A consumer brand that has its appliances made under contract wants a robot vacuum mop that works with the brand's station. Its buyers have mixed hard floors and rugs, often pets, and little time. The robot must find its way in dark rooms and under beds, pick up dust and hair, fetch dirt out of corners, scrub hard floors, keep wet cloth off rugs, and stop at stairs. Owners clear hair and change worn items without tools. It is a middle-priced product, so cost counts in every piece.

The station supplies 20 V at 1.2 A, washes the mop in a tray shaped to suit the robot, and fixes these points on the robot's rear:
- charging contacts 38 mm either side of centre, 51 mm above the floor
- a dust outlet 37° to the left of the rear, 36.5 mm wide, 22 to 57 mm high
- a 9 mm water port 34° to the right of the rear, 54 mm high.

| Item | Target or limit |
|---|---|
| Yearly volume | 200,000 |
| Body in plan | within a 390 mm circle |
| Height; mass | 115 mm; 4.5 kg |
| Supply; average draw | 14.4 V; 35 W |
| Running time at that draw | 100 min |
| Suction | 20 kPa |
| Dust; clean water on board | 220 ml; 50 ml |
| Wiped width | 240 mm |
| Wet cloth above floor on rugs | 7 mm |
| Speed; threshold | 0.25 m/s; 18 mm |
| Push on furniture before it stops | 5 N |
| Kick at the front, 32 mm up | 150 N |
| Low shelf against the top, backward | 100 N |
| Safety | IEC 60335-2-2 |

---

**What has to share one small disc**

The robot must sweep, suck, scrub, carry water and meet three station ports. I plan for 3.92 kg, which is 38.5 N. The rare load cases are all of that weight on one wheel, a 150 N kick and 100 N on the top. Running for 100 min at 35 W takes 58 Wh.

| Choice | Taken | Alternative at the brief's limits | Why it loses |
|---|---|---|---|
| Plan | round, wheels on the centre line | square front and round rear, at most 312 wide in a 390 mm circle | its corners sweep a radius of 156 × √2 = 221 mm, so it can enter gaps in which it cannot turn |
| Mop | two counter-rotating pads | one disc of 240 mm | even in a 390 mm circle only about 175 mm is left behind the roller's frame, and its drag would steer the robot |
| Mop lift | each mop motor run backward | separate lift motors | two more motors, gear sets and drivers |
| Navigation | turning lidar on top | camera | it needs light under beds |

The body is 353 mm wide and 354 long. Its dome is 81 high and the turret reaches 100.3.

**Order from nose to tail**

A caster stands 135 mm ahead of the centre, then come the battery (135 × 37 × 37), the roller, and the bin directly behind the roller's throat. Blower, tank and mops fill the rear. The battery in front keeps the centre of mass an estimated 10 mm ahead of the wheels, and about 8 mm with a full tank, less with soaked pads. That is little, so a tail roller hangs 6.3 mm above the floor. If the robot rocks back, the tail roller lands before the raised pads do. On rugs the controller also holds forward acceleration, and braking in reverse, to 0.5 m/s². With the centre of mass an estimated 45 mm up, that uses 0.5 / 9.8 × 45 = 2.3 mm of its lead over the wheels. Braking in reverse keeps to this limit on every floor, and at stairs too, where the tail roller would hang over the drop. The robot therefore backs at 0.15 m/s at most. It then stops within 0.15² / (2 × 0.5) = 0.023 m, and the rear drop sensor looks down 58 mm behind the axles. It sits on the left, so if the robot backs more than about 7° askew, the right wheel can pass an edge before the stop. The right rear needs a sensor too.

**Keeping everything on the floor at once**

Each 70 mm wheel sits on a gear case that swings about its own motor, 60.4 mm from the axle. The motor leads therefore hardly move while the wheel drops 25 mm. A spring gives 21.5 N × 22 mm / 60 mm = 7.9 N at the tyre, and the arm's weight brings that to an estimated 8.6 N. A much stronger spring would raise the body and take the pads off the floor. The pads press with 4 N each. The roller housing floats on pivots 43 mm behind its axis, and a folded rubber bellows keeps its air path closed.

The nose climbs at 20° to a lip 21 mm high. The caster wheel stands 8 mm below the bottom cover, less than its 12 mm radius, so it can roll up a step that the cover has reached.

**Drives**

| Drive | Motor × ratio | Output, after losses | Needed |
|---|---|---|---|
| Wheel, 2 | 2.6 mN m × 64.3 | 0.13 N m, 85 rpm | 5 N drag / 2 × 35 mm = 0.09 |
| Mop, 2 | 3 mN m × 59.1 | 0.14 N m, 180 rpm | 4 N × 0.6 × 46 mm = 0.11 |
| Roller | 10 mN m × 6.9 | 0.055 N m, 1,350 rpm | 3 N × 0.5 × 20 mm = 0.03 |
| Side brush | 1.3 mN m × 30.9 | 0.03 N m, 190 rpm | 0.2 N × 68 mm = 0.014 |

The drag and friction values are assumptions. Wheels, mops and side brush share their pinion and first two gears. The highest tooth load is at the wheel: 0.6 N m peak / 20 mm = 30 N, or about 26 MPa in the 14-tooth gear. A jammed motor, at 1.7 A, makes about 1.4 N m, or 60 MPa, so the wheel bridges' 2 A limit must fall to about 0.7 A. With all the weight on one wheel, the axle's hexagon sees 39 N × 7 mm / 33 mm³ = 8 MPa. Its 688 ball bearing carries about 63 N, far below its rating.

**Lifting wet pads without a lift motor**

The last mop gear carries two ramps, and a cross pin in the spindle lies at their foot. Forward, the gear pushes the pin round. In reverse, a one-way clutch holds the spindle and the pin climbs 8.75 mm. At the foot there are 2 mm of spare depth, so the pad's spring bears on the floor and not on the ramp.

**Air, dust and water**

The blower pulls through a 72 × 47 mm filter in the bin. For emptying, the station's suction opens rubber flaps into a separate duct. The tank gives about 57 ml between its outlet and the full mark. At 2 × 1.5 ml/min that lasts 19 min. An overflow pipe vents the tank and drains any surplus onto the right pad.

**Knocks**

Two springs hold the bumper forward. At 2 mm of its 4 mm travel, flags break light beams at 2 × 0.206 N/mm × 8 mm = 3.3 N. Then buffers land on the chassis. The turret's cage slides back 0.65 mm onto a switch and stops on four spigots. Its three posts see 33 N × 15 mm / 20 mm³ = 25 MPa in ABS.

**Materials and processes at 200,000 a year**

| Pieces | Material | Process, and what it asks |
|---|---|---|
| Top shell, lid, bumper, inner cover, roller housing, suction and dust ducts, bin | ABS | injection moulding; mostly 0.6° to 1° draft, slides for side openings |
| Chassis, bottom cover | PC-ABS V0 | moulded; they enclose the battery |
| Gear cases and covers, wheel arms and housings | PA6-GF30 | moulded; ball bearing seats bored afterwards |
| First and last gears; second gears | acetal; PA6 | moulded; unlike plastics run together |
| Motor pinions | brass | turned and hobbed, bonded to the shafts |
| Tank and lid | PP | moulded, welded |
| Sensor windows | PC | moulded, gated inside |
| Tyres, roller vanes; exhaust duct, side brush | TPE | overmoulded; moulded |
| Bellows; keypad, fill valve | EPDM; silicone | pressed |
| Mop spindles | stainless 420 | headed, drilled, hardened, ground |
| Charging contacts | nickel-plated brass | stamped |
| Gaskets | foam | die-cut |

Motors, blower, lidar, pump, battery, sensors, ball bearings and one-way clutches are bought.

**Wiring, assembly, service**

The main board lies over the battery with 30 sockets along its edges. Most leads to the rear run on top of the inner cover, away from the water. In a lifted robot, the wheel-drop switches only make the controller stop the drives. If it hung, the roller could go on turning at a child's fingers. Either switch must cut the drives' supply itself, which isn't in the model yet. The gearboxes are built first and, except for the roller's, go into the chassis from above, followed by ducts, blower, tank and pump. The roller module enters from below. Then come board, inner cover and shell. Four shell leads must be plugged in while the shell is held 100 mm up, which is awkward. Bumper, battery and bottom cover close the robot.

Roller guard, roller, side brush, pads, bin and filter come off by hand. The battery is behind six screws; the buyer must say whether it counts as a worn item, to be changed without tools.

**Check against the brief**

| Target | Verdict |
|---|---|
| Plan, height | met: 354 mm, 100.3 mm |
| Mass | met: 3.92 kg |
| Supply, running time | met on paper: 14.4 V × 5.2 Ah / 35 W = 128 min; the blower alone takes up to 70 W, so its time at full suction must be set to hold the 35 W, and tested |
| Suction | blower rated 25 kPa; at the mouth to be tested |
| Dust, water | met: about 250 ml, 57 ml |
| Wiped width | met: 274 mm, less a bare strip of nearly 2 mm in the middle |
| Cloth lift | met only while level: 8.75 mm; missed, with about 2.5 mm at the rear, if the robot rocks back onto its tail roller |
| Speed | met: 0.31 m/s forward; held to 0.15 m/s in reverse |
| Threshold 18 mm | lip clears it; tyre grip to be tested |
| Push 5 N | missed at full speed: 3.3 N from the springs trips the beams, but stopping in the 2 mm left takes 3.92 × 0.31² / (2 × 0.002) = 94 N. The controller must slow before contact, to a speed still to be worked out; friction and corner hits to be tested |
| Kick, shelf | to be tested |
| Station ports | met: contacts 38 mm out, 51 high; dust outlet at 37°, 36.5 wide, 22 to 57 high; 9 mm water port at 34°, 54 high |
| Safety, stairs | not met yet: five infrared sensors look for drops, but the right rear needs one too, and the wheel-drop switches must cut the drives' supply; then to be tested |
| Volume, cost | processes chosen for 200,000; not costed, to be done before release |

Weak spots:
- The round body stops 73 mm short of a corner and the side brush reaches 48 mm. The roller's airflow is too far away to fetch the last 25 mm. That misses the brief and stays open: the brush needs an arm that swings out, or the buyer must say whether 25 mm may stay. A longer brush would sweep 68 + 25 = 93 mm from its axis, and the roller's mouth begins 74 mm away.
- The roller's mouth is 154 mm wide, much less than the mop.
- Only fringe wipes the 9 mm between the pads' backings. As drawn it leaves nearly 2 mm bare, so it must be longer.
- The lowest exhaust slot lies below the duct's mouth.

Next to be done:
1. Test that thresholds don't trip the wheel-drop switches.
2. Test on rugs and their edges that the robot doesn't rock back, with bin and tank full and the pads soaked. If it does, weight must move forward or the lift grow to 13.5 mm.

Both tests, and the changes called for above, hold up the model's release.

design.py (build123d, millimetres) builds the pieces and their assembly, and ends with product, the parts list, where each made piece names the folder of its shop programs. Its other words: bodies: what moves as one, the first standing still; joins: how the copies of a body hold; joints: a tree, each at 0 in the pose drawn; stops: copies that meet at the end of a range; couples: gears, screws, belts and cables; followers: pushed along until they touch; plucks: bent aside at the tip; rolls: how it runs on the floor; springs: their two ends; cables: drawn only; order: each copy with the way it comes from, and how far; show: about six seconds of the product at work; along: threaded on before the wire is fixed; slings: cloth or cord fast to two bodies; bends: pressed aside as the other moves; limbs: a latch, tab or flap that bends as part of its piece; yearly: how many are made in a year; spec: the ratings, loads, sizes and flows of such a product; drives: what moves each axis. Part 1 of 5:

FILE: design.py
"""Robot vacuum and mop with a lidar turret. +y is forward, +x the robot's right."""

import functools
import math

from build123d import *


# ---------------------------------------------------------------- mouldings and screws
WALL = 2.4  # shell and chassis
HEAVY = 3.4  # roof, floor, and the wells of bin and battery
THIN = 1.8  # covers, cases and ducts
ROOT_R, THIN_R, RIB_R = WALL / 2, THIN / 2, 0.7  # fillets in inside corners: of the chassis, of thin walls, and of thin ribs and screw bosses
RUN_OUT = 0.02  # on a curved floor they run out this far under its face
DRAFT = 1.0
DEEP_DRAFT = 0.6  # tall ribs and walls that are drafted on both faces
SHUT_DRAFT = 3.0  # edges along which the halves of a mould shut on each other
PLAY = 0.2  # running fit in a moulding
PRESS = 0.1  # interference of a pin or ring in a moulding
SLIP = 0.1  # play of a part that is bonded in a moulding
SQUEEZED = 1.4  # room for a foam seal 2 thick
LEAD_IN = 0.3
LARGE, SMALL = 2.9, 2.2  # thread-forming screws
PILOT = {LARGE: 2.3, SMALL: 1.75}
CLEAR = {LARGE: 3.2, SMALL: 2.5}
BOSS = {LARGE: 6.0, SMALL: 4.8}

# ---------------------------------------------------------------- top shell and lid
BODY_R, SKIRT_Z, SKIRT_REAR_Z = 175.5, 11, 17
SKIRT_RISE = (-45, -105)  # y between which the skirt rises over the pads
DOME_Z, DOME_R, DOME_SAG = 81, 180, (4.4, 8.3)  # square and fourth-power fall at DOME_R
CREASE_R = 1.5
FRONT = (0, 2)  # centre of the bumper and of all that it surrounds
BROW_R, SHOULDER, SHOULDER_ANGLE = 152.3, -7, 30
LEDGE_R, LEDGE_Z = 165, 64
LID_T, LID_GAP, LID_SEAT, SEAT_T = 2.3, 0.4, 2.5, 2.4
LID_FRONT, LID_REAR, LID_NOTCH_R = 55, -74.5, 53
LID_SIDE = [(105.5, 55), (114, -4), (106, -64.5)]  # three points of the side arc
LID_CORNERS = (5, 22, 34)  # radii at the notch, the front and the rear
SCOOP_Z = 73.5
SCOOP = [((0, -92.5), (0, -72)), ((40, -90.3), (39, -71)), ((74.5, -83.5), (70, -68)), ((92.5, -74.5), (86, -64)), ((104, -62), (98, -56)), ((110, -47), (106, -44))]  # rim, foot
MAGNETS = [(s * x, y) for x, y in ((67, 46), (86, -26)) for s in (1, -1)]
MAGNET_D, MAGNET_H, MAGNET_Z = 6, 2, 74.5
SLOTS, SLOT_Z, SLOT_PITCH, SLOT_H = 10, 19.5, 4.2, 1.7
SPEAKER_ANGLE, SPEAKER_SLOT, OPEN_SLOTS = 190.7, 13, range(3, 7)
VENT_ANGLE, VENT_SLOT = 215.8, 38
FLAP_ANGLE, FLAP_W, FLAP_Z = 232.8, 36.5, (21.8, 57)
FLANGE_R, FLAP_HINGE_Z, FLAP_PEGS, FLAP_PEG_Z = (170.2, 172), 49, (-10, 10), 53.4
CONTACT_ANGLES, CONTACT_W, CONTACT_H, CONTACT_Z, CONTACT_T = (257.5, 282.5), 28, 10, 51, 0.5
CONTACT_R, CONTACT_LEG, CONTACT_TAB, CONTACT_FOLD = 173.6, 2.3, 5, 4.5
BAND_W, BAND_Z, BAND_LEDGE = 120, (43, 59.5), 1.3  # the infrared window round the contacts
DOCK_BOARD, DOCK_Y, DOCK_SCREW_X, DOCK_EYE_X, DOCK_PAD = (42, 12.6), -166.8, 16.5, 7, (11.5, 3.5)
FILL_ANGLE, FILL_Z, FILL_D = 304, 54, 9
DUCKBILL_SEAT = (2.4, -1.6, -2.4)  # radius and faces of its flange
FRONT_POSTS, REAR_POSTS = [(39, 113), (-39, 113), (156, -7), (-156, -7)], [(138, -79), (-138, -79), (-30, -157)]
POSTS, POST_Z, POST_D, POST_BORE = FRONT_POSTS + REAR_POSTS, 59, 11.6, 8
INNER_R, INNER_T, INNER_FRONT = 167.5, 2.4, -41  # the inner cover

# ---------------------------------------------------------------- turret and buttons
TURRET, TURRET_D, TURRET_OPENING, HEIGHT = (0, 73.5), 80.5, 86, 100.3
CAP_SKIRT_Z, CAGE_D, CAGE_Z, CAGE_TOP, CAGE_EAR_T = 90, 84, 68, 83, 1.6
CAGE_POSTS, CAGE_POST_W = (30, 150, 270), 5.2
CAGE_TRAVEL, CAGE_SPIGOT_D, CAGE_NOSE_Y, CAGE_SWITCH_Z = 0.65, 4.6, 29.5, 71.1  # a knock slides the cage back onto a switch
LIDAR_SCREWS = [(s * x, y) for x, y in ((49, 66), (30, 112)) for s in (1, -1)]
LIDAR_Z, LIDAR_HEAD_Z, LIDAR_HEAD_D, LIDAR_MOTOR = 63, 81, 64, (0, 29)
KEY_R, KEY_STEP, KEY_D, PANEL_W, PANEL_Z = 139, 7.3, 15, 19, 70
KEY_ANGLES = (90 - KEY_STEP, 90, 90 + KEY_STEP)
KEY_BOARD_Z, KEY_SCREWS, KEY_SOCKET, BOARD_T, SWITCH_H = 60, [(34, 133), (-34, 133)], (9, 127), 1.6, 5.1

# ---------------------------------------------------------------- bumper
BUMPER_R, BUMPER_END, BUMPER_WALL, BUMPER_TRAVEL, BUMPER_SWAY = 176.2, 2.5, 3.6, 4, 1.2
STRIP_Z, BUMPER_Z, BUMPER_SPLIT, RING_Z, RING_TOP, RIM_Z = 9.5, 14, 22, 69.3, 71.5, 74
STRIP_H = BUMPER_Z - STRIP_Z
NOSE_Y, NOSE_ANGLE = 146, 20  # ahead of here the underside climbs, so that it rides up a threshold of 20
RING_R, RIM_R, RETURN_R, STRIP_R = 157, 174.3, 167.5, 169.5
RING_TONGUE = (1.4, 2.5)  # thickness and depth
STRIP_SCREW_R, STRIP_SCREWS = 172.8, (29, 53, 80, 100, 127, 151)
KEEPER_R, KEEPERS = 163.3, (35, 61, 119, 145)
PEG_R, PEG_D, PEGS, SKIDS, BUFFERS = 160, 4, (12, 55, 125, 168), (30, 75, 105, 150), (58, 122)
NOSE_BUFFER = (-1.5, 1.5, FRONT[1] + LEDGE_R + BUMPER_TRAVEL, FRONT[1] + BUMPER_R - BUMPER_WALL)  # below and above the window
WINDOW_W, WINDOW_Z, PANE_R = 70, (40, 58), (173.4, 175.4)
EDGE_ANGLE, EDGE_SLOT, EDGE_Z = 15, 52, (44, 52)
GATE_D, REAR_GATE, FRONT_GATE, EDGE_GATE = 2.4, (56.5, -162, CONTACT_Z), (33, 171.8, sum(WINDOW_Z) / 2), (158.5, 70, sum(EDGE_Z) / 2)  # inside the windows
SPRING_X, SPRING_Y, SPRING_Z, SPRING_D = 30, (155, 169), 26, 6
FLAG_X, FLAG_Y, FLAG_Z, BARRIER_Y, BARRIER_SLOT = 68, 145, (26, 32), 143, 5  # the flags break the beams at half travel

# ---------------------------------------------------------------- chassis and bottom cover
FLOOR_Z, FLOOR_R = 18, 172.5
DECK = FLOOR_Z + HEAVY
COVER_Z, COVER_R, COVER_FLAT_R, COVER_RIM_Z, COVER_T = 8, 164, 143, 12, 2.6
COVER_SLOPE = 10.8  # of the floor's inside, toward the rim
COVER_REAR, COVER_BAR = -41, -23.5
COVER_SCREWS = [(s * x, y) for x, y in ((62, 129), (91, 65), (141.5, -33)) for s in (1, -1)]
LABEL = (-56.5, 56.5, 62, 103)
BULGE, BULGE_D = (100, 100), 62
DROP_R, DROP_SIZE, DROP_NECK, DROP_Z = 158.2, (26, 7), (16, 5.4), 14.8
DROP_ANGLES = (11, 73, 107, 169, 201)
CARPET, CARPET_D = (49, 126), 14
GUIDE, GUIDE_Z = (-8, 8, -169.5, -142), 9
GUIDE_SCREW, GUIDE_PEG, GUIDE_PEG_D = (0, -149), (20, -160), 3
TAIL, TAIL_D, TAIL_W, TAIL_AXLE = (-162.5, 11.8), 11, 10, (2, 16)  # the roller in the guide: (y, z), and sizes
TAIL_GRIP = 0.01  # the axle's knurled end bites into one cheek
BATTERY, BATTERY_Y, BATTERY_Z, BATTERY_LEAD_Z = (135, 37, 37), 82, 12, 19.2
BATTERY_SOCKET, PLUG_SHAFT, VH_PITCH, VH_HIGH = (-75.5, 89.5), (-99, -66, 77.4, 101.7), 3.96, 11  # under the main board, over a shaft that is open from below
WELL_Z = BATTERY_Z + BATTERY[2]
BOARD, BOARD_Z = (-88, 88, 50, 107), 55
# sockets on the main board's edges: edge, place along it, JST series, ways. Only leads that bear the same supply share a series and size
SOCKETS = {"left wheel": ("left", 81, "PH", 6), "left switch": ("left", 67.5, "GH", 2), "left drop": ("left", 58.5, "GH", 3),
           "brush": ("right", 97.5, "PH", 2), "right wheel": ("right", 81, "PH", 6), "right switch": ("right", 67.5, "GH", 2), "right drop": ("right", 58.5, "GH", 3),
           "left barrier": ("front", -64, "GH", 3), "front left drop": ("front", -54, "GH", 3), "obstacle": ("front", -25, "GH", 4), "keys": ("front", -12.6, "GH", 5),
           "turret": ("front", 6, "GH", 2), "lidar": ("front", 16, "GH", 4), "carpet": ("front", 52, "GH", 3), "front right drop": ("front", 61.5, "GH", 3), "right barrier": ("front", 71, "GH", 3),
           "rear drop": ("rear", -73, "GH", 3), "speaker": ("rear", -64, "GH", 2), "left lift": ("rear", -55, "GH", 3), "left mop": ("rear", -45, "PH", 2), "roller": ("rear", -22, "PH", 4),
           "bin": ("rear", -9, "GH", 3), "pump": ("rear", -0.5, "SH", 2), "level": ("rear", 8, "GH", 3), "blower control": ("rear", 16.5, "GH", 2), "dock": ("rear", 28.5, "PH", 5),
           "right lift": ("rear", 41, "GH", 3), "right mop": ("rear", 50.5, "PH", 2), "edge": ("rear", 60, "GH", 3), "blower": ("rear", 72, "VH", 2)}
BOARD_SCREWS = [(x, y) for x in (-62, 62) for y in (67, 94)]
EYE_W, EYE_Z, EDGE_W, EYE_ROOM = 44, 42, 22, 0.35  # obstacle and edge sensors, and their room under the shell
SPEAKER_D, SPEAKER_R, SPEAKER_Z = 28, 168.5, 38.5
FRONT_WALLS = [(0, 39), (57, 180)]  # from angle, to angle; the side brush's case stands between them
REAR_WALLS = [(242, 287, 44), (322, 354, 62)]  # from angle, to angle, top
RIB_T, RIB_TOPS = 3, (53, 40)
HIGH_RIBS = [(-65, -8, -103, -8), (-65, -34, -103, -34), (-100, 98, -136, 98), (-39, 113, -113, 113), (-88, 103, -88, 143), (-113, 78.3, -113, 113), (-111.5, 111.5, -118, 118), (-53, 113, -53, 142),
             (-39, 113, -22, 121), (39, 113, 22, 121), (-39, 113, -39, 104), (39, 113, 39, 104), (148.5, -22, 168, -25), (128, -37.6, 163, -48)]
LOW_RIBS = [(-30, -157, -30, -167.5), (-10, -134, -10, -169.5), (30, -134, 30, -167.5)]
COVER_RIBS = [(72, 58, 72, 136), (84, 58, 84, 141), (100, 58, 100, 130), (124, 48, 124, 106), (72, 74, 146, 74), (72, 88, 140, 88), (72, 101, 130, 101), (17, 114, 100, 114), (35, 114, 35, 143)]  # right half

# ---------------------------------------------------------------- caster
CASTER, CASTER_WELL, CASTER_ROOF, CASTER_TOP = (0, 135), 50, 33.2, 43
FORK_D, FORK_Z, TRAIL, CASTER_D, CASTER_W = 46, 7, 10, 24, 18
STEM_D, STEM_L, CASTER_AXLE = 4, 16, (3, 28)
CLIP_X, CLIP_W, CLIP_Z, CLIP_THROAT = (9.7, 12.7), 5.8, (9.5, 16), 2.6  # the axle snaps into two open clips

# ---------------------------------------------------------------- gearing; a gear is (module, teeth, profile shift)
PINION, A_LARGE, A_SMALL = (0.5, 12, 0.35), (0.5, 48, -0.35), (0.6, 12, 0.35)
B_LARGE, B_SMALL = (0.6, 54, -0.35), (0.8, 14, 0.25)
WHEEL_GEAR, MOP_GEAR, BRUSH_GEAR = (0.8, 50, -0.25), (0.8, 46, -0.25), (0.8, 24, -0.25)
ROLLER_PINION, C_LARGE, C_SMALL, ROLLER_GEAR = (0.6, 14, 0.25), (0.6, 50, -0.25), (0.8, 16, 0.15), (0.8, 31, -0.15)
BACKLASH = 0.12  # of a module, on each gear
TIP_ROOM = 0.6
LOW, HIGH = (2.5, 6.5), (7.3, 11.4)  # the two layers of gears, from the motor's face
CASE_DEPTH, BRUSH_DEPTH = 12, 16.9
PIN_D, PIN_L, PIN_Z, PIN_GRIP = 2, 12, 0.9, 0.02  # ISO 2338, a light press at one end, and shut in between two blind seats
TONGUE_T, TONGUE_H, TONGUE_PLAY = 1.2, 1.5, 0.04  # tongues centre each cover in its case
PINION_L, BOND_GAP = 4.6, 0.03  # retaining compound holds the pinions, so that no press force passes the motors' bearings
MOTOR_SEAT, MOTOR_THREAD_L = 2, 4  # under the motor screws' heads; depth of their holes, which they enter by 3 at most
GATE_PAD = (3.9, 0)  # the first gear is gated beside its hub, clear of the bosses that it runs between
SEAT_STOCK = 0.2  # left in the bearing seats, which are bored after moulding
MOTOR_370 = dict(d=24.4, long=30.8, boss=6.4, pitch=17, thread=3, shaft=2, reach=7.2)
MOTOR_320 = dict(d=24.4, long=18.4, boss=6.4, pitch=17, thread=2, shaft=2, reach=7.2)
MOTOR_395 = dict(d=27.7, long=47, boss=10, pitch=16, thread=2.5, shaft=2.3, reach=11.6)
BEARING_688, BEARING_684 = (8, 16, 5, 10.6), (4, 9, 4, 5.6)  # bore, outside, width, inner ring
HEX_AF, HEX_Z = 6.8, (-5, -12)  # drive end of the wheel and roller gears

# ---------------------------------------------------------------- wheels
WHEEL_D, WHEEL_W, WHEEL_X, RIM_D, TREAD_BLOCKS, TREAD_H = 70, 22, 118.5, 57, 18, 1.8
ARM_X, PIVOT_Z, ARM_DROP = 130.5, 44, 26
ARM_ENDS, SLEEVE_L, TRUNNION_D = (14.2, 23.6), 28, 8
HORN, HORN_L, HORN_W = (2, 12), 15, 5
SPRING_EYE, EYE_R, EYE_WEB = (1, 22.4), 3, (3.6, 6.6)  # along and above the arm: over the pivot, where the spring keeps its lever as the arm drops
WELL_X, LANE_X, WELL_REAR, LANE_REAR, WELL_FRONT = (105, 146.8), 131.5, -37, -25, 47.5
HOUSING_FRONT, HOUSING_Z = 77, WHEEL_D / 2 + ARM_ENDS[1]
HOUSING_SCREWS = [(99.6, -20), (134, 82.4), (152.2, 8)]
ARM_SPRING_X, ARM_SPRING_Z, ARM_SPRING_D, ANCHOR_Y = ARM_X + sum(EYE_WEB) / 2, 66, 7, -24
HUMP_R, HUMP_X, HUMP_T = 36.1, (106.2, 130.5), 1.4  # the mudguard over the tyre
SWITCH_X, SWITCH, SWITCH_LEAD_X = 134, (12.8, 6.5, 5.8), 125

# ---------------------------------------------------------------- roller
ROLLER_Y, ROLLER_D, VANE_D, CORE_D, CORE_X, BRISTLE_TWIST, VANE_VEE = 30, 40, 38, 26, (-72.5, 80), 50, 15
ROLLER_Z, ROLLER_MID = ROLLER_D / 2, sum(CORE_X) / 2
FRAME, FRAME_Z, CHAMBER_R = (-98, 98, -19.2, 56), 14.5, 21.5
MOUTH, GUARD_Z, SKID_X, SKID_Z, GUARD_SEAMS = (-73.5, 81, 14, 46.5), 4, (-81.5, 91.5), 3, (-84.5, 88.8)
SCRAPER_X, SCRAPER_FOOT, SCRAPER_TIP = (-78, 88), (8.7, 10.5, 7.2), (16.6, 0.1)  # foot: rear, front and top of its groove
LATCHES, LATCH_Y, WELL_SIZE = [(39, 1), (-30, -1)], -6, (24, 14)  # inner edge of each finger well, and its way out; the latches are pinched together
LATCH_W, LATCH_T, LATCH_GAP, LATCH_TOP, HOOK_W, HOOK_Z, HOOK_BITE = 10, 1.3, 4.5, 18.3, 5, 10.6, 0.8
GUARD_TONGUES, GUARD_TONGUE_W, GUARD_TONGUE_Z, GUARD_SWING = (-62, 4, 70), 8, (11.6, 13.4), 12  # the front edge hangs on these
GUARD_PEGS, GUARD_PEG_D = [(80, -14), (-80, -14)], 3.6
FLOAT_PIVOT, FLOAT_PIN_D, FLOAT_TAB, FLOAT_STOPS = (-13, 15.8), 6, (35, 41), (10.2, 19)
ROLLER_CASE_X, ROLLER_MOTOR_Y, PLUG_X = -80, 25, (82.5, 88.5)
THROAT, THROAT_Z, THROAT_Y, COMB_Z, COMB_DIP = (-25, 35), (28, 44), 6.5, (45.4, 47), 1.5
INLET_FRAME_Y, INLET_FRAME_W, INLET_FRAME_Z, BELLOWS_T, BELLOWS_FOLD = (1.3, 2.9), 76, 52, 0.7, 4.2

# ---------------------------------------------------------------- side brush and mops
BRUSH, BRUSH_HUB_D, BRUSH_Z, BRUSH_SQUARE = (112, 111), 21, (1.5, 6.5), 4.5
BRUSH_NECK, BRUSH_SOCKET, BRUSH_SHAFT_D, BRUSH_PIN_Z = 11, (5, 12), 7, 5.7
BRUSH_GROOVE, BRUSH_BARB = (7.4, 9), 0.4
TUFTS = [((17.6, 30.4, 3.9), 13), ((5.2, 18.5, 3.9), -14)]  # root and heading
TUFT_D, TUFT_HOLE, TUFT_L, TUFT_GRIP, TUFT_RAKE = 3, 2.7, 39, 4, 10
BRUSH_TRAIN = (224, 144, 114)  # headings from the brush to the gears and the motor
MOP, PAD_D, PLATE_D, PAD_T, PAD_EYE, MOP_LIFT = (69, -94), 129, 126, 5, 36, 9
MOP_HEADING = 30  # from the spindle to the motor
SPINDLE_D, SPINDLE_AF, SPINDLE_Z, SPINDLE_HEAD = 5, 6, (5.7, 54.5), 4.8
RAMP_R, RAMP_SWEEP, RAMP_FOOT, CROSS_PIN_Z = (4, 8.5), 135, 35, 36
CROWN_Z = RAMP_FOOT + MOP_LIFT + 2.1  # top of the ramps' two end stops
PAD_FLOAT = 2  # a pad can sink so far below the floor, so that its spring bears on the floor and not on the ramp
TOWER_BORE, TOWER_Z, LIFT_SENSOR_D, SPINDLE_BUSH = 19, 69, 5, (5, 9, 5)
CLUTCH, CLUTCH_Z, HOLDER_D, HOLDER_FLANGE = (5, 11, 5.4), 48.8, 13.6, (17.4, 1.5)  # bore, outside and width of the one-way clutch
LUG_R, LUG_W, LUG_H = 10.4, 2.4, 3  # its holder slides in two grooves of the tower

# ---------------------------------------------------------------- bin, air and water
BIN, BIN_Z = (-62, 62, -57, 0), 73
BAY, BAY_Z = (-63, 63, -58.5, 1), 64
FILTER_X, FILTER_Z, FILTER_T = (-14, 54), (30, 62), 12
FILTER_RIM, BIN_SEAL_W, BAY_RIBS = 3, 3.5, (-50, 50)
BIN_CATCHES = [(5, 1, 60), (-35, -1, 68.3), (35, -1, 68.3)]  # x, front or rear, height; the cover is hooked on at the rear, and snaps at the front
CATCH_W, CATCH_T, CATCH_PROUD = 12, 1.2, 0.9
PORT_X, PORT_Z, PORT_LAP, PORT_RECESS = (-47.5, -23.5), (26.5, 44.5), 2, 1.4  # the emptying port; its flap lies in a recess
FLAP_ROOM, FLAP_ROOM_Y = (PORT_X[0] - 3, PORT_X[1] + 3, PORT_Z[0] - 2.2, PORT_Z[1] + 5.5), (-77, -85)  # in gasket, bay and duct
BIN_SENSOR = (-47, 40)  # (y, z) on the bay's right wall
FAN, FAN_D, FAN_EYE, FAN_Z, FAN_EARS = (16, -108), 66, 28, (41, 62), (140, 330)
FAN_EAR_R, FAN_OUTLET, HOOD_Z, PLENUM_Y = 38, (-18, -131, 52.5), FAN_Z[0] - SQUEEZED - THIN, -70
EXHAUST_SIZE, EXHAUST_END, BELL, BELL_SPREAD = (24, 19.6), 217.5, (90, 104, 150), 9  # along the duct: where its bell begins, reaches the floor, and ends
DUCT_X, DUCT_Z, DUCT_BEND = (-45, -21), 40, 79.6
TANK_R, TANK_SWEEP, TANK_Z = (142, 170), 14.5, 62
OVERFLOW_R, OVERFLOW_D, OVERFLOW_BORE, OVERFLOW_Z = 153, 7, 4, 60.5  # this pipe vents the tank, and drains a surplus onto the right pad
PROBE_R, PROBE_ANGLE, PROBE_D, PROBE_Z = 151, 7, 6, 58.5
PUMP, PUMP_SIZE, NOZZLES = (85, -24), (21, 46), [(80.5, -56), (-80.5, -56)]
EAR_Z, FAN_EAR_Z = 28, 50
DUCT_SCREWS, HOOD_SCREWS = [(-57.5, -67.5), (-62, -148.5)], [(-11, -112), (61.5, -66.5)]
TANK_SCREWS = [polar(sum(TANK_R) / 2, FILL_ANGLE + s * (TANK_SWEEP + 1.8)) for s in (-1, 1)]
SPIGOT_D, SPIGOT_BORE, SPIGOT_L, OUTLET_R, OUTLET_Z = 2.9, 1.2, 6, 163, 25.6
PUMP_SCREWS = [(PUMP[0] - 14, PUMP[1] + 8), (PUMP[0] + 13.5, PUMP[1] - 14)]

CUT, KEEP = Mode.SUBTRACT, Mode.INTERSECT


# ================================================================ outlines and features
def sin(angle):
    return math.sin(math.radians(angle))


def cos(angle):
    return math.cos(math.radians(angle))


def tan(angle):
    return math.tan(math.radians(angle))


def polar(r, angle, about=(0, 0)):
    return about[0] + r * cos(angle), about[1] + r * sin(angle)


def radial(angle, about=(0, 0)):
    """A frame whose x points outward at that angle."""
    return Location((*about, 0), (0, 0, angle))


def upright(wire):
    face = Face(wire)
    return face if face.normal_at().Z > 0 else -face


def outline(points, r=0):
    face = upright(Wire.make_polygon(points))
    return face.fillet_2d(r, face.vertices()) if r else face


def rect(x0, x1, y0, y1, r=0, grow=0):
    (x0, x1), (y0, y1) = sorted((x0, x1)), sorted((y0, y1))
    return outline([(x0 - grow, y0 - grow), (x1 + grow, y0 - grow), (x1 + grow, y1 + grow), (x0 - grow, y1 + grow)], r)


def disc(at, d):
    return upright(Wire.make_circle(d / 2, Plane((*at, 0))))


def hexagon(across):
    return outline([polar(across / 2 / cos(30), 60 * k) for k in range(6)])


def sector(r0, r1, a0, a1, about=(0, 0), r=0):
    arcs = [Edge.make_three_point_arc(*(polar(k, a, about) for a in (a0, (a0 + a1) / 2, a1))) for k in (r0, r1)]
    face = upright(Wire([arcs[0], Edge.make_line(arcs[0] @ 1, arcs[1] @ 1), arcs[1], Edge.make_line(arcs[1] @ 0, arcs[0] @ 0)]))
    return face.fillet_2d(r, face.vertices()) if r else face


def hull(circles):
    """A band drawn tight round circles (centre, radius)."""
    runs = []
    for a, ra in circles:
        for b, rb in circles:
            if math.dist(a, b) > abs(ra - rb):
                out = math.degrees(math.atan2(b[1] - a[1], b[0] - a[0]) - math.acos((ra - rb) / math.dist(a, b)))
                if all((c[0] - a[0]) * cos(out) + (c[1] - a[1]) * sin(out) + rc < ra + 1e-6 for c, rc in circles):
                    runs.append((out % 360, a, ra, b, rb))
    runs.sort()
    edges = []
    for (out, a, ra, b, rb), (then, *_) in zip(runs, runs[1:] + runs[:1]):
        edges.append(Edge.make_line(polar(ra, out, a), polar(rb, out, b)))
        edges.append(Edge.make_three_point_arc(*(polar(rb, k, b) for k in (out, out + (then - out) % 360 / 2, then))))
    return upright(Wire(edges))


def grown(face, by):
    """An outline of lines and arcs, moved outward."""
    edges = face.outer_wire().offset_2d(by, Kind.INTERSECTION).edges() if by else face.edges()
    exact = (GeomType.LINE, GeomType.CIRCLE)
    bowed = lambda e: (e @ 0.5 - (e @ 0 + e @ 1) / 2).length > 1e-5
    return upright(Wire([e if e.geom_type in exact else Edge.make_three_point_arc(e @ 0, e @ 0.5, e @ 1) if bowed(e) else Edge.make_line(e @ 0, e @ 1) for e in edges]))


def rounded(face, corners):
    """Rounds the corner nearest to each (point, radius), and its mirror image."""
    for (x, y), r in corners:
        for side in (1, -1):
            face = face.fillet_2d(r, [face.vertices().sort_by_distance((side * x, y, 0))[0]])
    return face


def pad(face, z0, z1, draft=DRAFT):
    """The outline at z0, narrowing toward z1 by the draft; a negative draft widens it."""
    solid = Solid.extrude(Pos(0, 0, z0) * face, (0, 0, z1 - z0))
    if not draft:
        return solid
    sides = [f for f in solid.faces() if f.bounding_box().size.Z > 0.01]
    return solid.draft(sides, Plane((0, 0, z0), z_dir=(0, 0, z1 - z0)), draft)


def post(at, d, z0, z1, draft=DRAFT):
    """A round pad."""
    plane, high = Plane((*at, z0), x_dir=(1, 0, 0), z_dir=(0, 0, z1 - z0)), abs(z1 - z0)
    return Solid.make_cone(d / 2, d / 2 - high * tan(draft), high, plane) if draft else Solid.make_cylinder(d / 2, high, plane)


def hole(at, d, z0, z1):
    return post(at, d, z0, z1, 0)


def pilot(at, screw, mouth, end):
    return post(at, PILOT[screw], mouth, end, DEEP_DRAFT)


def block(x0, x1, y0, y1, z0, z1, r=0):
    return pad(rect(x0, x1, y0, y1, r), z0, z1, 0)


def gate_pad(at, way):
    """A stud on a window's inner face, on whose tip it is gated. It runs from there into the wall."""
    return Plane(at, z_dir=way).location * post((0, 0), GATE_D, 0, 3, -5)


def rod(a, b, d):
    way = Vector(b) - Vector(a)
    return Solid.make_cylinder(d / 2, way.length, Plane(a, z_dir=way))


def rib(x0, y0, x1, y1, z0, z1, thick=RIB_T):
    return Location((x0, y0, 0), (0, 0, math.degrees(math.atan2(y1 - y0, x1 - x0)))) * pad(rect(0, math.hypot(x1 - x0, y1 - y0), -thick / 2, thick / 2), z0, z1, DEEP_DRAFT)


def turned(points, at=(0, 0)):
    """A section of (radius, z) revolved about an upright axis."""
    return Pos(*at) * Solid.revolve(Face(Wire.make_polygon([(r, 0, z) for r, z in points])), 360, Axis.Z)


def along_x(face, x0, x1, draft=0):
    """A pad of an outline in (y, z)."""
    return Plane.YZ.location * pad(face, x0, x1, draft)


def along_y(face, y0, y1, draft=0):
    """A pad of an outline in (x, z)."""
    return Plane.XZ.location * pad(face, -y0, -y1, draft)


def level_edges(shape, z):
    """The edges that lie flat at that height."""
    return [e for e in shape.edges() if all(abs((e @ t).Z - z) < 1e-4 for t in (0, 0.5, 1))]


def cupped(room, z, r=THIN_R):
    """A pad with its end at z rounded. Cut from a piece, it leaves fillets between the walls and the floor or roof."""
    return room.fillet(r, level_edges(room, z))


def inside_edges(shape):
    """The edges that lie in sharp inside corners."""
    normals = {}
    for face in shape.faces():
        for edge in face.edges():
            normals.setdefault(edge, []).append(face.normal_at(edge @ 0.5))
    return [edge for edge, n in normals.items() if n[0].get_angle(n[-1]) > 45 and shape.is_inside(edge @ 0.5 + (n[0] - n[-1]) * 0.02)]


def inside_edges_at(shape, where):
    return [edge for edge in inside_edges(shape) if where(edge @ 0.5)]


def end_rounded(room):
    """A vault along x, with both its arches rounded."""
    return room.fillet(THIN_R, room.edges().filter_by(GeomType.ELLIPSE))


def footed(floor, walls, r=THIN_R, where=lambda at: True):
    """The floor with these walls or bosses on it, and fillets along their roots."""
    joined = floor.fuse(*walls)
    return joined.fillet(r, inside_edges_at(joined, lambda at: floor.is_inside(at, 1e-3) and where(at)))


def notch(mid, wide, z0, z1):
    """Outline of a slot that opens toward z1."""
    more = abs(z1 - z0) * tan(DRAFT)
    return outline([(mid - wide / 2, z0), (mid + wide / 2, z0), (mid + wide / 2 + more, z1), (mid - wide / 2 - more, z1)])


def port(angle, wide, z0, z1, corner, way, radius=BODY_R - 0.5, about=(0, 0), draft=0):
    """A window in a round wall, as it is left by a slide that draws toward the heading way."""
    ends = [polar(radius, angle - way + s * math.degrees(math.asin(wide / 2 / radius))) for s in (1, -1)]
    return radial(way, about) * along_x(rect(ends[0][1], ends[1][1], z0, z1, corner), min(ends)[0] - 6, 1.3 * DOME_R, -draft)


def both(shape):
    return [shape, shape.mirror(Plane.YZ)]


def tray(face, rim, floor, wall=THIN, draft=DRAFT):
    """Outside and inside of a cup that narrows from its rim to its floor."""
    way = math.copysign(1, floor - rim)
    return pad(face, rim, floor, draft), pad(grown(face, -wall), rim - way * 0.01, floor - way * wall, draft)


def top_edges(shape):
    """The edges round the highest face."""
    return max(shape.faces(), key=lambda f: f.bounding_box().min.Z).outer_wire().edges()


# ================================================================ top shell, lid, turret and buttons
def dome_z(at):
    t = math.hypot(*at) / DOME_R
    return DOME_Z - DOME_SAG[0] * t**2 - DOME_SAG[1] * t**4


@functools.cache
def dome(drop=0.0):
    """All that lies under the top, or under a face so much lower."""
    falls = [(0, 0), (0, 0), (1 / 6, 0), (1 / 2, 0), (1, 1)]
    curve = Edge.make_bezier(*[(DOME_R * k / 4, 0, DOME_Z - drop - a * DOME_SAG[0] - b * DOME_SAG[1]) for k, (a, b) in enumerate(falls)])
    rest = Wire.make_polygon([curve @ 1, (DOME_R, 0, 0), (0, 0, 0), curve @ 0], close=False)
    return Solid.revolve(Face(Wire([curve, *rest.edges()])), 360, Axis.Z).rotate(Axis.Z, 90)


def skirt_r(z):
    return BODY_R - (z - SKIRT_Z) * tan(DRAFT)


def shouldered(rear_r, front_r, shoulder):
    """A round rear and a smaller round front, joined by two slanted shoulders."""
    lean = Vector(-cos(SHOULDER_ANGLE), sin(SHOULDER_ANGLE))
    outer = Vector(math.sqrt(rear_r**2 - shoulder**2), shoulder)
    off = outer - Vector(FRONT)
    inner = outer + lean * (-off.dot(lean) - math.sqrt(off.dot(lean) ** 2 - off.length**2 + front_r**2))
    left = lambda p: (-p.X, p.Y)
    return upright(Wire([Edge.make_three_point_arc(left(outer), (0, -rear_r), outer), Edge.make_line(outer, inner),
                         Edge.make_three_point_arc(inner, polar(front_r, 90, FRONT), left(inner)), Edge.make_line(left(inner), left(outer))]))


def shell_plan():
    return rounded(shouldered(BODY_R, BROW_R, SHOULDER), [((BODY_R, SHOULDER), 6), ((BROW_R, 0), 11)])


def lid_plan():
    x = math.sqrt(LID_NOTCH_R**2 - (TURRET[1] - LID_FRONT) ** 2)
    left = [(-u, v) for u, v in LID_SIDE]
    edges = [Edge.make_three_point_arc((-x, LID_FRONT), polar(LID_NOTCH_R, 270, TURRET), (x, LID_FRONT)), Edge.make_line((x, LID_FRONT), LID_SIDE[0]), Edge.make_three_point_arc(*LID_SIDE),
             Edge.make_three_point_arc(LID_SIDE[2], (0, LID_REAR), left[2]), Edge.make_three_point_arc(*left[::-1]), Edge.make_line(left[0], (-x, LID_FRONT))]
    return rounded(upright(Wire(edges)), zip([(x, LID_FRONT), LID_SIDE[0], LID_SIDE[2]], LID_CORNERS))


def scoop(wall=0.0):
    """The finger recess behind the lid, or the wall under it."""
    rims, feet = [], []
    for rim, foot in SCOOP:
        out = Vector(rim) - Vector(foot)
        start = Vector(*foot, SCOOP_Z - wall) + out.normalized() * wall * 0.55
        feet.append(start)
        rims.append(start + Vector(out.X, out.Y, dome_z(rim) - SCOOP_Z) * (DOME_Z - SCOOP_Z) / (dome_z(rim) - SCOOP_Z))
    wires = []
    for half, ahead in ((feet, (100 + wall, -41 + wall)), (rims, (104 + wall, -37 + wall))):
        curve = Edge.make_spline([Vector(-p.X, p.Y, p.Z) for p in half[:0:-1]] + half, parameters=[-5.6, -4.9, -4.1, -3.2, -1.7, 0, 1.7, 3.2, 4.1, 4.9, 5.6])
        z = half[0].Z
        wires.append(Wire([curve, *Wire.make_polygon([curve @ 1, (*ahead, z), (-ahead[0], ahead[1], z), curve @ 0], close=False).edges()]))
    return Solid.make_loft(wires, ruled=True)


def panel_plan(grow=0.0):
    r, (a, b) = PANEL_W / 2 + grow, (KEY_ANGLES[0], KEY_ANGLES[-1])
    arcs = [Edge.make_three_point_arc(*(polar(KEY_R + k, t) for t in KEY_ANGLES)) for k in (r, -r)]
    ends = [Edge.make_three_point_arc(polar(KEY_R + r, t), polar(r, t + turn, polar(KEY_R, t)), polar(KEY_R - r, t)) for t, turn in ((a, -90), (b, 90))]
    return upright(Wire([arcs[0], ends[1], arcs[1], ends[0]]))


def under_skirt():
    return along_x(outline([(250, -60), (250, SKIRT_Z), (SKIRT_RISE[0], SKIRT_Z), (SKIRT_RISE[1], SKIRT_REAR_Z), (-250, SKIRT_REAR_Z), (-250, -60)]), -250, 250)


def under_ledge(top=LEDGE_Z):
    return post(FRONT, 2 * (LEDGE_R + 0.3 + (LEDGE_Z - 5) * tan(SHUT_DRAFT)), 5, top, SHUT_DRAFT)


def nose_rise(y):
    return max(y - NOSE_Y, 0) * tan(NOSE_ANGLE)


def under_nose(up=0.0, level=STRIP_Z):
    """All that lies under the nose's ramp and the level behind it, or under faces so much higher."""
    knee = NOSE_Y + (level - STRIP_Z) / tan(NOSE_ANGLE)
    return along_x(outline([(250, -60), (250, STRIP_Z + up + nose_rise(250)), (knee, level + up), (-250, level + up), (-250, -60)]), -250, 250)


def peg_slot(angle):
    """Its point centres the bumper; behind that it is wide enough for the bumper to skew, and too long to take a knock."""
    x, y = polar(PEG_R, angle, FRONT)
    centres = [(x, y - PLAY + 0.02), *((x + s * BUMPER_SWAY, y - back) for s in (1, -1) for back in (BUMPER_SWAY + PLAY, BUMPER_TRAVEL + PLAY))]
    return hull([(at, PEG_D / 2 + PLAY) for at in centres])


def side_ports():
    """Speaker grille and exhaust vents."""
    slots = []
    for k, z in enumerate(SLOT_Z + k * SLOT_PITCH for k in range(SLOTS)):
        for angle, wide, deep in ((SPEAKER_ANGLE, SPEAKER_SLOT, 4 if k in OPEN_SLOTS else 0.7), (VENT_ANGLE, VENT_SLOT, 4)):
            slots.append(port(angle, wide, z - SLOT_H / 2, z + SLOT_H / 2, 0.7, 180).cut(hole((0, 0), 2 * (skirt_r(z) - deep), 0, DOME_Z)))
    return slots


def flap_window(grow=0.0):
    """Its ends flare, so that a slide can leave it toward the rear."""
    half, face, flare = FLAP_W / 2 + grow, math.sqrt(skirt_r(sum(FLAP_Z) / 2) ** 2 - FLAP_W**2 / 4), tan(270 - FLAP_ANGLE + 2)
    window = pad(outline([(face + d, s * (half + d * flare)) for s, d in ((1, -5), (1, 16), (-1, 16), (-1, -5))]), FLAP_Z[0] - grow, FLAP_Z[1] + grow, 0)
    return window.fillet(2 + grow, [e for e in window.edges() if e.bounding_box().size.X > 1])


def band_layers(less=0.0):
    """The rear window's flange, which lies on a ledge in the shell's wall, and its body."""
    layer = lambda inset: port(270, BAND_W - 2 * inset, BAND_Z[0] + inset, BAND_Z[1] - inset, 3.5 - inset, 270)
    return [layer(less).cut(post((0, 0), 2 * BODY_R - WALL, SKIRT_Z, DOME_Z)), layer(less + BAND_LEDGE)]


def rear_ports():
    """Dust outlet, fill port and rear window."""
    return [port(FILL_ANGLE, FILL_D + 3, FILL_Z - FILL_D / 2, FILL_Z + FILL_D / 2, FILL_D / 2 - 0.3, 270), *band_layers(), radial(FLAP_ANGLE) * flap_window()]


def contact_seats():
    """The seats of the contacts, with a slit for each leg."""
    seats = []
    for a in CONTACT_ANGLES:
        seats.append(port(a, CONTACT_W + 1.2, CONTACT_Z - CONTACT_H / 2 - 0.2, CONTACT_Z + CONTACT_H / 2 + 0.2, 0.5, 270).cut(radial(a) * block(0, CONTACT_R, -50, 50, 0, DOME_Z)))
        for s in (1, -1):
            leg = (radial(a) * Pos(CONTACT_R - 0.9, s * (CONTACT_W / 2 - 0.45))).position
            seats.append(block(leg.X - 0.8, leg.X + 0.8, leg.Y + 3, -1.3 * DOME_R, CONTACT_Z - CONTACT_TAB / 2 - 0.1, CONTACT_Z + CONTACT_TAB / 2 + 0.1))
    return seats


def make_rear_window():
    """Black to the eye and clear to infrared. It carries the contacts, and behind it the docking receivers."""
    bosses = [Pos(s * DOCK_SCREW_X, DOCK_Y, CONTACT_Z) * Rot(90, 0, 0) for s in (1, -1)]
    with BuildPart() as window:
        add(band_layers(SLIP))
        add(post((0, 0), 2 * (BODY_R - WALL), SKIRT_Z, DOME_Z), mode=CUT)
        add(gate_pad(REAR_GATE, (0, -1, 0)))
        add(post((0, 0), 2 * BODY_R, SKIRT_Z, DOME_Z), mode=KEEP)
        add([at * post((0, 0), BOSS[SMALL], 0, 5.7, -DRAFT) for at in bosses])
        add([*contact_seats(), *(at * pilot((0, 0), SMALL, 0, 5.5) for at in bosses)], mode=CUT)
    return window.part


def switch_pins():
    """Where the turret's switch has its two holes."""
    return [plan_of(CAGE_SWITCH, (x, SWITCH[1] - 1)) for x in (-3.25, 3.25)]


def make_top_shell():
    with BuildPart() as room:
        add(pad(grown(shell_plan(), -WALL), SKIRT_Z - 0.01, DOME_Z + 1))
        add(dome(HEAVY), mode=KEEP)
        fillet(top_edges(room.part), ROOT_R)
        add(pad(grown(lid_plan(), LID_GAP + WALL), DOME_Z + 2, LEDGE_Z).cut(dome(LID_SEAT + SEAT_T)), mode=CUT)
        add(scoop(WALL), mode=CUT)
    with BuildPart() as shell:
        add(pad(shell_plan(), SKIRT_Z, DOME_Z + 1))
        add(dome(), mode=KEEP)
        fillet(top_edges(shell.part), CREASE_R)
        add(post(FRONT, 2 * LEDGE_R, LEDGE_Z, LEDGE_Z + WALL))
        add(room.part, mode=CUT)
        add([under_ledge(), under_skirt()], mode=CUT)
        # seat of the lid and finger recess
        add(pad(grown(lid_plan(), LID_GAP), DOME_Z + 1, SCOOP_Z).cut(dome(LID_SEAT)), mode=CUT)
        add(scoop(), mode=CUT)
        # collars round the openings, bosses and magnet cups
        under = [pad(rect(*BAY, 5, 1 + THIN), DOME_Z, BAY_Z + 5), *(post(at, MAGNET_D + 7, DOME_Z, MAGNET_Z - MAGNET_H - 1.2) for at in MAGNETS)]
        add([shape.intersect(dome(LID_SEAT + 1)).solids()[0].cut(scoop(WALL / 2)) for shape in under])
        under = [post(TURRET, TURRET_OPENING + 2 * THIN, DOME_Z, CAGE_Z + 5), pad(panel_plan(THIN), PANEL_Z, DOME_Z, -DRAFT)]
        bosses = [(at, POST_Z + 2 * (at in REAR_POSTS), LARGE) for at in POSTS] + [(at, CAGE_Z + CAGE_EAR_T + PLAY, LARGE) for at in LIDAR_SCREWS] + [(at, KEY_BOARD_Z + BOARD_T, SMALL) for at in KEY_SCREWS]
        under += [post(at, BOSS[d], z, DOME_Z, -DRAFT) for at, z, d in bosses]
        add([shape.intersect(dome(1)).solids()[0] for shape in under])
        add([hole(at, CAGE_SPIGOT_D, CAGE_Z, CAGE_Z + 2) for at in LIDAR_SCREWS])  # the cage slides on these; the lidar is screwed to their ends
        seat = CAGE_SWITCH_Z + SWITCH[2] / 2
        add([pad(hull([(at, 2.2) for at in switch_pins()]), seat, DOME_Z - LID_SEAT - 0.5, -DRAFT), *(hole(at, 2 - SLIP, seat, seat - 3) for at in switch_pins())])
        add([pad(rect(*BAY, 3, 1), BAY_Z + 4, DOME_Z + 1, -DRAFT), post(TURRET, TURRET_OPENING - 0.3, CAGE_Z + 4, DOME_Z + 1, -DRAFT), pad(panel_plan(0.2), PANEL_Z - 0.5, DOME_Z, -DRAFT)], mode=CUT)
        add([pilot(at, d, CAGE_Z if at in LIDAR_SCREWS else z, dome_z(at) - 1.7) for at, z, d in bosses], mode=CUT)
        add([turned([(0, MAGNET_Z - MAGNET_H), (MAGNET_D / 2 + 0.05, MAGNET_Z - MAGNET_H), (MAGNET_D / 2 + 0.05, MAGNET_Z), (MAGNET_D / 2 + 1.7, MAGNET_Z), (MAGNET_D / 2 + 1.9, DOME_Z), (0, DOME_Z)], at) for at in MAGNETS], mode=CUT)
        add([pad(peg_slot(a), LEDGE_Z - 1, LEDGE_Z + WALL + 1, 0) for a in PEGS], mode=CUT)
        add(side_ports() + rear_ports(), mode=CUT)
    return shell.part


def make_lid():
    with BuildPart() as lid:
        add(pad(lid_plan(), SCOOP_Z, DOME_Z + 1))
        add(dome(), mode=KEEP)
        add(dome(LID_T), mode=CUT)
        add([post(at, MAGNET_D + 2.8, MAGNET_Z, dome_z(at) - 1, -DRAFT) for at in MAGNETS])
        add([hole(at, MAGNET_D + 0.1, MAGNET_Z, MAGNET_Z + MAGNET_H) for at in MAGNETS], mode=CUT)
    return lid.part

def make_turret_cap():
    r = TURRET_D / 2
    with BuildPart() as cap:
        with BuildSketch(Plane.XZ):
            Polygon((0, HEIGHT), (r - 1.4, HEIGHT), (r, HEIGHT - 1.4), (r + 0.2, CAP_SKIRT_Z), (r - 1.6, CAP_SKIRT_Z), (r - 1.75, HEIGHT - 2.2), (0, HEIGHT - 2.2), align=None)
        revolve(axis=Axis.Z)
        fillet(inside_edges(cap.part), THIN_R)
    return cap.part


def make_turret_cage():
    ears = [(x, y - TURRET[1]) for x, y in LIDAR_SCREWS]
    inner, outer = LIDAR_HEAD_D / 2 + 1 + CAGE_TRAVEL, TURRET_D / 2 - 1.8
    with BuildPart() as cage:
        add(post((0, 0), CAGE_D + 0.4, CAGE_Z, CAGE_TOP))
        chamfer(top_edges(cage.part), 1)
        add([pad(hull([((0, 0), 12), ((x, y + CAGE_TRAVEL / 2), 5)]), CAGE_Z, CAGE_Z + CAGE_EAR_T, 0) for x, y in ears])
        add(pad(rect(-2, 2, CAGE_NOSE_Y - TURRET[1] - 0.05, 1 - CAGE_D / 2), CAGE_Z, CAGE_SWITCH_Z + 1.4))  # this nose presses the switch
        gussets = post((0, 0), CAGE_D + 8, CAGE_Z + 1, CAGE_Z + 5, 45)  # they carry a knock on the turret into the ears
        add([pad(hull([((0, 0), 11), (at, 3.5)]), CAGE_Z + 0.5, CAGE_Z + 4.6).intersect(gussets).solids()[0] for at in ears])
        add(cupped(post((0, 0), CAGE_D - 3.8, CAGE_Z, CAGE_TOP - 2), CAGE_TOP - 2), mode=CUT)
        slots = [hull([((x, y + back), CAGE_SPIGOT_D / 2 + PLAY) for back in (PLAY - 0.02, CAGE_TRAVEL - PLAY + 0.02)]) for x, y in ears]
        add([hole((0, 0), 2 * inner - 0.2, CAGE_Z, CAGE_TOP), *(pad(slot, CAGE_Z, CAGE_Z + CAGE_EAR_T, 0) for slot in slots)], mode=CUT)
        add([radial(a) * cupped(pad(rect(inner, outer, -CAGE_POST_W / 2, CAGE_POST_W / 2, 0.8), CAGE_TOP - 0.5, HEIGHT - 2.2), HEIGHT - 2.2, 0.5) for a in CAGE_POSTS])
    return cage.part


def make_button_panel():
    with BuildPart() as panel:
        add(pad(panel_plan(0.1), PANEL_Z, DOME_Z))
        add(dome(), mode=KEEP)
        add(pad(panel_plan(1.4), PANEL_Z - 1.2, PANEL_Z, 0))
        add(pad(panel_plan(-1.2), PANEL_Z - 1.2, DOME_Z).intersect(dome(1.6)).solids()[0], mode=CUT)
        add([hole(polar(KEY_R, a), KEY_D + 0.4, PANEL_Z, DOME_Z) for a in KEY_ANGLES], mode=CUT)
    return panel.part


def make_keypad():
    foot, web = KEY_BOARD_Z + BOARD_T, PANEL_Z - 1.2
    with BuildPart() as keypad:
        add(pad(panel_plan(1.5), foot, web))
        add([post(polar(KEY_R, a), KEY_D + 0.1, web, DOME_Z, DEEP_DRAFT) for a in KEY_ANGLES])
        add(dome(-0.7), mode=KEEP)
        add(pad(panel_plan(-0.3), foot, web - 0.7), mode=CUT)  # the keys hang on a thin web
        add([post(polar(KEY_R, a), KEY_D - 4, web - 0.7, dome_z((0, KEY_R)) - 2) for a in KEY_ANGLES], mode=CUT)
        add([post(polar(KEY_R, a), 4.2, dome_z((0, KEY_R)) - 1.5, foot + SWITCH_H + 0.1) for a in KEY_ANGLES])  # plungers over the switches
    return keypad.part


def make_outlet_flap():
    with BuildPart() as flap:
        add(flap_window(-0.3))
        add(post((0, 0), 2 * BODY_R - 0.2, SKIRT_Z, DOME_Z), mode=KEEP)
        add(hole((0, 0), 2 * FLANGE_R[1], SKIRT_Z, DOME_Z), mode=CUT)
        add(hole((0, 0), 2 * skirt_r(FLAP_HINGE_Z) - 2, FLAP_HINGE_Z - 1, FLAP_HINGE_Z + 1), mode=CUT)  # living hinge
        for y in FLAP_PEGS:  # barbed pegs
            seat = math.sqrt(FLANGE_R[0] ** 2 - (abs(y) + 2) ** 2) - 0.1
            add(Location((0, y, FLAP_PEG_Z), (0, 90, 0)) * turned([(0, seat - 2.5), (0.9, seat - 2.5), (1.9, seat - 0.4), (1.9, seat), (1.4, seat), (1.4, FLANGE_R[1] + 0.5), (0, FLANGE_R[1] + 0.5)]))
    return flap.part


CONTACT_BEND = math.pi / 2 * 1.38 * CONTACT_T  # of flat strip in a bend
CONTACT_BLANK_LEG = CONTACT_LEG + CONTACT_BEND + CONTACT_FOLD - 4 * CONTACT_T


def make_contact(folded=True):
    """Its legs pass the rear window, and are then folded flat behind it."""
    x, t = CONTACT_W / 2, CONTACT_T
    deep = CONTACT_LEG if folded else CONTACT_BLANK_LEG
    with BuildPart() as contact:
        with BuildSketch(Plane.XZ):
            for less, mode in ((0, Mode.ADD), (t, CUT)):
                add(rect(less - x, x - less, less - (deep if folded else deep + 3), t - less, 2 * t - less), mode=mode)
            add(rect(CONTACT_FOLD - x, x - CONTACT_FOLD, -deep - 1, -t) if folded else rect(-x - 1, x + 1, -deep - 4, -deep), mode=CUT)
        extrude(amount=CONTACT_H / 2, both=True)
        for s in (1, -1):
            add([*both(block(x - 2, x + 1, s * CONTACT_TAB / 2, s * CONTACT_H, -t, 1)), block(-x - 1, x + 1, s * CONTACT_TAB / 2, s * CONTACT_H, -deep - 1, -t)], mode=CUT)
    return contact.part


# ================================================================ bumper
def bumper_plan(r=BUMPER_R, corner=4.5):
    end, lean = Vector(math.sqrt(r**2 - (BUMPER_END - FRONT[1]) ** 2), BUMPER_END), Vector(-cos(SHOULDER_ANGLE), sin(SHOULDER_ANGLE))
    inner = end + lean * 40
    rest = Wire.make_polygon([(-end.X, end.Y), (-inner.X, inner.Y), inner, end], close=False)
    return rounded(upright(Wire([Edge.make_three_point_arc(end, polar(r, 90, FRONT), (-end.X, end.Y)), *rest.edges()])), [((end.X, end.Y), corner)])


def bumper_y(x, inset):
    return FRONT[1] + math.sqrt((BUMPER_R - inset) ** 2 - x**2)


def front_window(less=0.0):
    return port(90, WINDOW_W - 2 * less, WINDOW_Z[0] + less, WINDOW_Z[1] - less, 5 - less, 90, BUMPER_R, FRONT, DRAFT)


def edge_window(less=0.0):
    return port(EDGE_ANGLE, EDGE_SLOT - 2 * less, EDGE_Z[0] + less, EDGE_Z[1] - less, 3.5 - less, 0, BUMPER_R, FRONT, DRAFT)


def bumper_room(z):
    """The room within the bumper, which is narrowest at BUMPER_SPLIT. Under that, the mould's parting runs down the two ends."""
    return [pad(grown(bumper_plan(), -BUMPER_WALL), BUMPER_SPLIT, z, -DEEP_DRAFT), post(FRONT, 2 * RETURN_R, BUMPER_SPLIT, z, -SHUT_DRAFT if z < BUMPER_SPLIT else -DEEP_DRAFT)]


def strip_screws():
    """Their places, and how far the nose's ramp lifts each."""
    return [(at, nose_rise(at[1])) for at in (polar(STRIP_SCREW_R, a, FRONT) for a in STRIP_SCREWS)]


def make_bumper():
    with BuildPart() as bumper:
        add(pad(bumper_plan(), BUMPER_Z, RIM_Z, DEEP_DRAFT))
        for z in (BUMPER_Z - 1, RIM_Z + 1):
            add(bumper_room(z), mode=CUT)
        add(post(FRONT, 2 * RIM_R, RING_Z, RIM_Z + 1, -DRAFT), mode=CUT)  # seat of the top ring
        add([post(at, BOSS[SMALL] + 0.4, BUMPER_Z + rise - 2, BUMPER_SPLIT + rise) if rise else post(at, BOSS[SMALL], BUMPER_SPLIT, BUMPER_Z) for at, rise in strip_screws()])
        # buffers, which end the travel on the rim of the chassis' floor
        rim = post((0, FRONT[1] + BUMPER_TRAVEL), 2 * LEDGE_R + 0.32, BUMPER_SPLIT, FLOOR_Z, -DRAFT)
        add([pad(sector(LEDGE_R, BUMPER_R - 2, a - 1, a + 1, FRONT), BUMPER_SPLIT, FLOOR_Z).cut(rim) for a in BUFFERS])
        add(pad(rect(*NOSE_BUFFER[:3], NOSE_BUFFER[3] + 1.6), BUMPER_SPLIT, WINDOW_Z[0] - 4, DEEP_DRAFT))
        # spring seats and flags for the light barriers
        add(both(pad(rect(SPRING_X - 2.4, SPRING_X + 2.4, SPRING_Y[1], bumper_y(SPRING_X, 2.5)), BUMPER_SPLIT, SPRING_Z + 3.5)))
        add(both(pad(rect(FLAG_X - 0.8, FLAG_X + 0.8, FLAG_Y, bumper_y(FLAG_X, 2)), *FLAG_Z)))
        add([front_window(), edge_window(), under_nose(STRIP_H)], mode=CUT)
        add([pilot(at, SMALL, BUMPER_Z + rise - 1, BUMPER_SPLIT + rise - 1.5) for at, rise in strip_screws()], mode=CUT)
    return bumper.part


def make_bumper_ring():
    with BuildPart() as ring:
        add(pad(grown(bumper_plan(), -0.6), RING_Z, RING_TOP, 0))
        add(hole(FRONT, 2 * RIM_R - 0.2, RING_Z, RING_TOP), mode=KEEP)
        add(hole(FRONT, 2 * RING_R, RING_Z, RING_TOP), mode=CUT)
        fillet([e for e in ring.edges().filter_by(Axis.Z) if math.dist((e.center().X, e.center().Y), FRONT) < RING_R + 0.1], 7)
        wall = BUMPER_R - BUMPER_WALL + (RING_Z - BUMPER_SPLIT) * tan(DEEP_DRAFT) - 0.03
        add(pad(sector(wall - RING_TONGUE[0], wall, 6, 174, FRONT), RING_Z, RING_Z - RING_TONGUE[1], 0))  # centres it in the bumper, and makes the weld's shear joint
        add([post(polar(PEG_R, a, FRONT), PEG_D, RING_Z, LEDGE_Z + 0.5, DEEP_DRAFT) for a in PEGS])
        add([post(polar(PEG_R + 1, a, FRONT), 3, RING_Z, LEDGE_Z + WALL + 0.05) for a in SKIDS])
        add(pad(rect(*NOSE_BUFFER), RING_Z, LEDGE_Z + 0.5, DEEP_DRAFT))  # lands on the edge of the shell's ledge
    return ring.part


STRIP_LIP_R = BUMPER_R + 0.4
STRIP_TOP = BUMPER_Z + nose_rise(FRONT[1] + STRIP_LIP_R)


def strip_layer(shape, thick=STRIP_H):
    return shape.intersect(under_nose(thick)).solids()[0].cut(under_nose()).solids()[0]


def strip_outside():
    return strip_layer(pad(bumper_plan(STRIP_LIP_R), STRIP_TOP + 0.5, STRIP_Z - 1))


def within_strip():
    """The mould's parting runs down the strip's two ends, along this cone."""
    return post(FRONT, 2 * STRIP_R - 0.8, STRIP_Z - 1, STRIP_TOP + 0.5, -SHUT_DRAFT)


def make_bumper_strip():
    floor, top = 2, STRIP_TOP + 0.5
    with BuildPart() as strip:
        add(strip_outside())
        add([pad(grown(bumper_plan(), -1.7), top, STRIP_Z).cut(under_nose(floor)), within_strip()], mode=CUT)
        add([strip_layer(post(at, 6.4, STRIP_Z + rise - 2, BUMPER_Z + rise + 2)) for at, rise in strip_screws()])
        counterbore = [(0, -2), (2.4, -2), (2.3, floor + 0.5), (CLEAR[SMALL] / 2, floor + 0.5), (CLEAR[SMALL] / 2, STRIP_H + 2), (0, STRIP_H + 2)]
        add([Pos(0, 0, STRIP_Z + rise) * turned(counterbore, at) for at, rise in strip_screws()], mode=CUT)
        for a in KEEPERS:  # these reach under the chassis and keep the bumper down
            add(strip_layer(pad(hull([(polar(KEEPER_R, a, FRONT), 2.4), (polar(STRIP_R + 0.5, a, FRONT), 3)]), STRIP_Z - 1, top, 0), floor))
            add(post(polar(KEEPER_R, a, FRONT), 3.6, STRIP_Z + 1, FLOOR_Z - 0.3))
    return strip.part


def pane(window, gate):
    with BuildPart() as glass:
        add(window(0.05))
        add(hole(FRONT, 2 * PANE_R[0], BUMPER_Z, RIM_Z), mode=CUT)
        add(gate)
        add(hole(FRONT, 2 * PANE_R[1], BUMPER_Z, RIM_Z), mode=KEEP)
    return glass.part


def make_front_window():
    return pane(front_window, gate_pad(FRONT_GATE, (0, 1, 0)))


def make_edge_window():
    return pane(edge_window, gate_pad(EDGE_GATE, (1, 0, 0)))


# ================================================================ gears and gear cases
def pitch_r(gear):
    return gear[0] * gear[1] / 2


def tip_r(gear):
    return pitch_r(gear) + gear[0] * (1 + gear[2])


def apart(a, b):
    return pitch_r(a) + pitch_r(b)


def case_r(gear):
    return tip_r(gear) + TIP_ROOM + THIN


def teeth(gear):
    """Outline of a 20 degree involute gear, with a tooth on +x."""
    m, count, shift = gear
    base, root, tip = pitch_r(gear) * cos(20), pitch_r(gear) - m * (1.25 - shift), tip_r(gear)
    involute = lambda r: math.degrees(math.sqrt(max((r / base) ** 2 - 1, 0)) - math.acos(min(base / r, 1)))
    half = lambda r: math.degrees((math.pi / 2 + 2 * shift * tan(20) - BACKLASH) / count) + involute(pitch_r(gear)) - involute(r)
    start = max(base, root)
    radii, edges = (start, (start + tip) / 2, tip), []
    for k in range(count):
        a, step = 360 * k / count, 360 / count
        for side in (-1, 1):
            edges.append(Edge.make_three_point_arc(*(polar(r, a + side * half(r)) for r in radii)))
            if root < start:
                edges.append(Edge.make_line(polar(root, a + side * half(start)), polar(start, a + side * half(start))))
        edges.append(Edge.make_line(polar(tip, a - half(tip)), polar(tip, a + half(tip))))
        edges.append(Edge.make_line(polar(root, a + half(start)), polar(root, a + step - half(start))))
    return upright(Wire(edges))


def web_pocket(gear, hub_r, z, depth):
    """The ring that is cored out between hub and rim, from the face at z."""
    rim = pitch_r(gear) - 2.2 * gear[0] - 1
    return cupped(turned([(hub_r, z), (rim, z), (rim - 0.2, z + depth), (hub_r + 0.2, z + depth)]), z + depth, 0.5)


def train(stages, headings=None):
    """The axes of a gear train, from the motor's."""
    axes = [(0, 0)]
    for k, stage in enumerate(stages):
        axes.append(polar(apart(*stage), headings[k] if headings else 0, axes[-1]))
    return axes
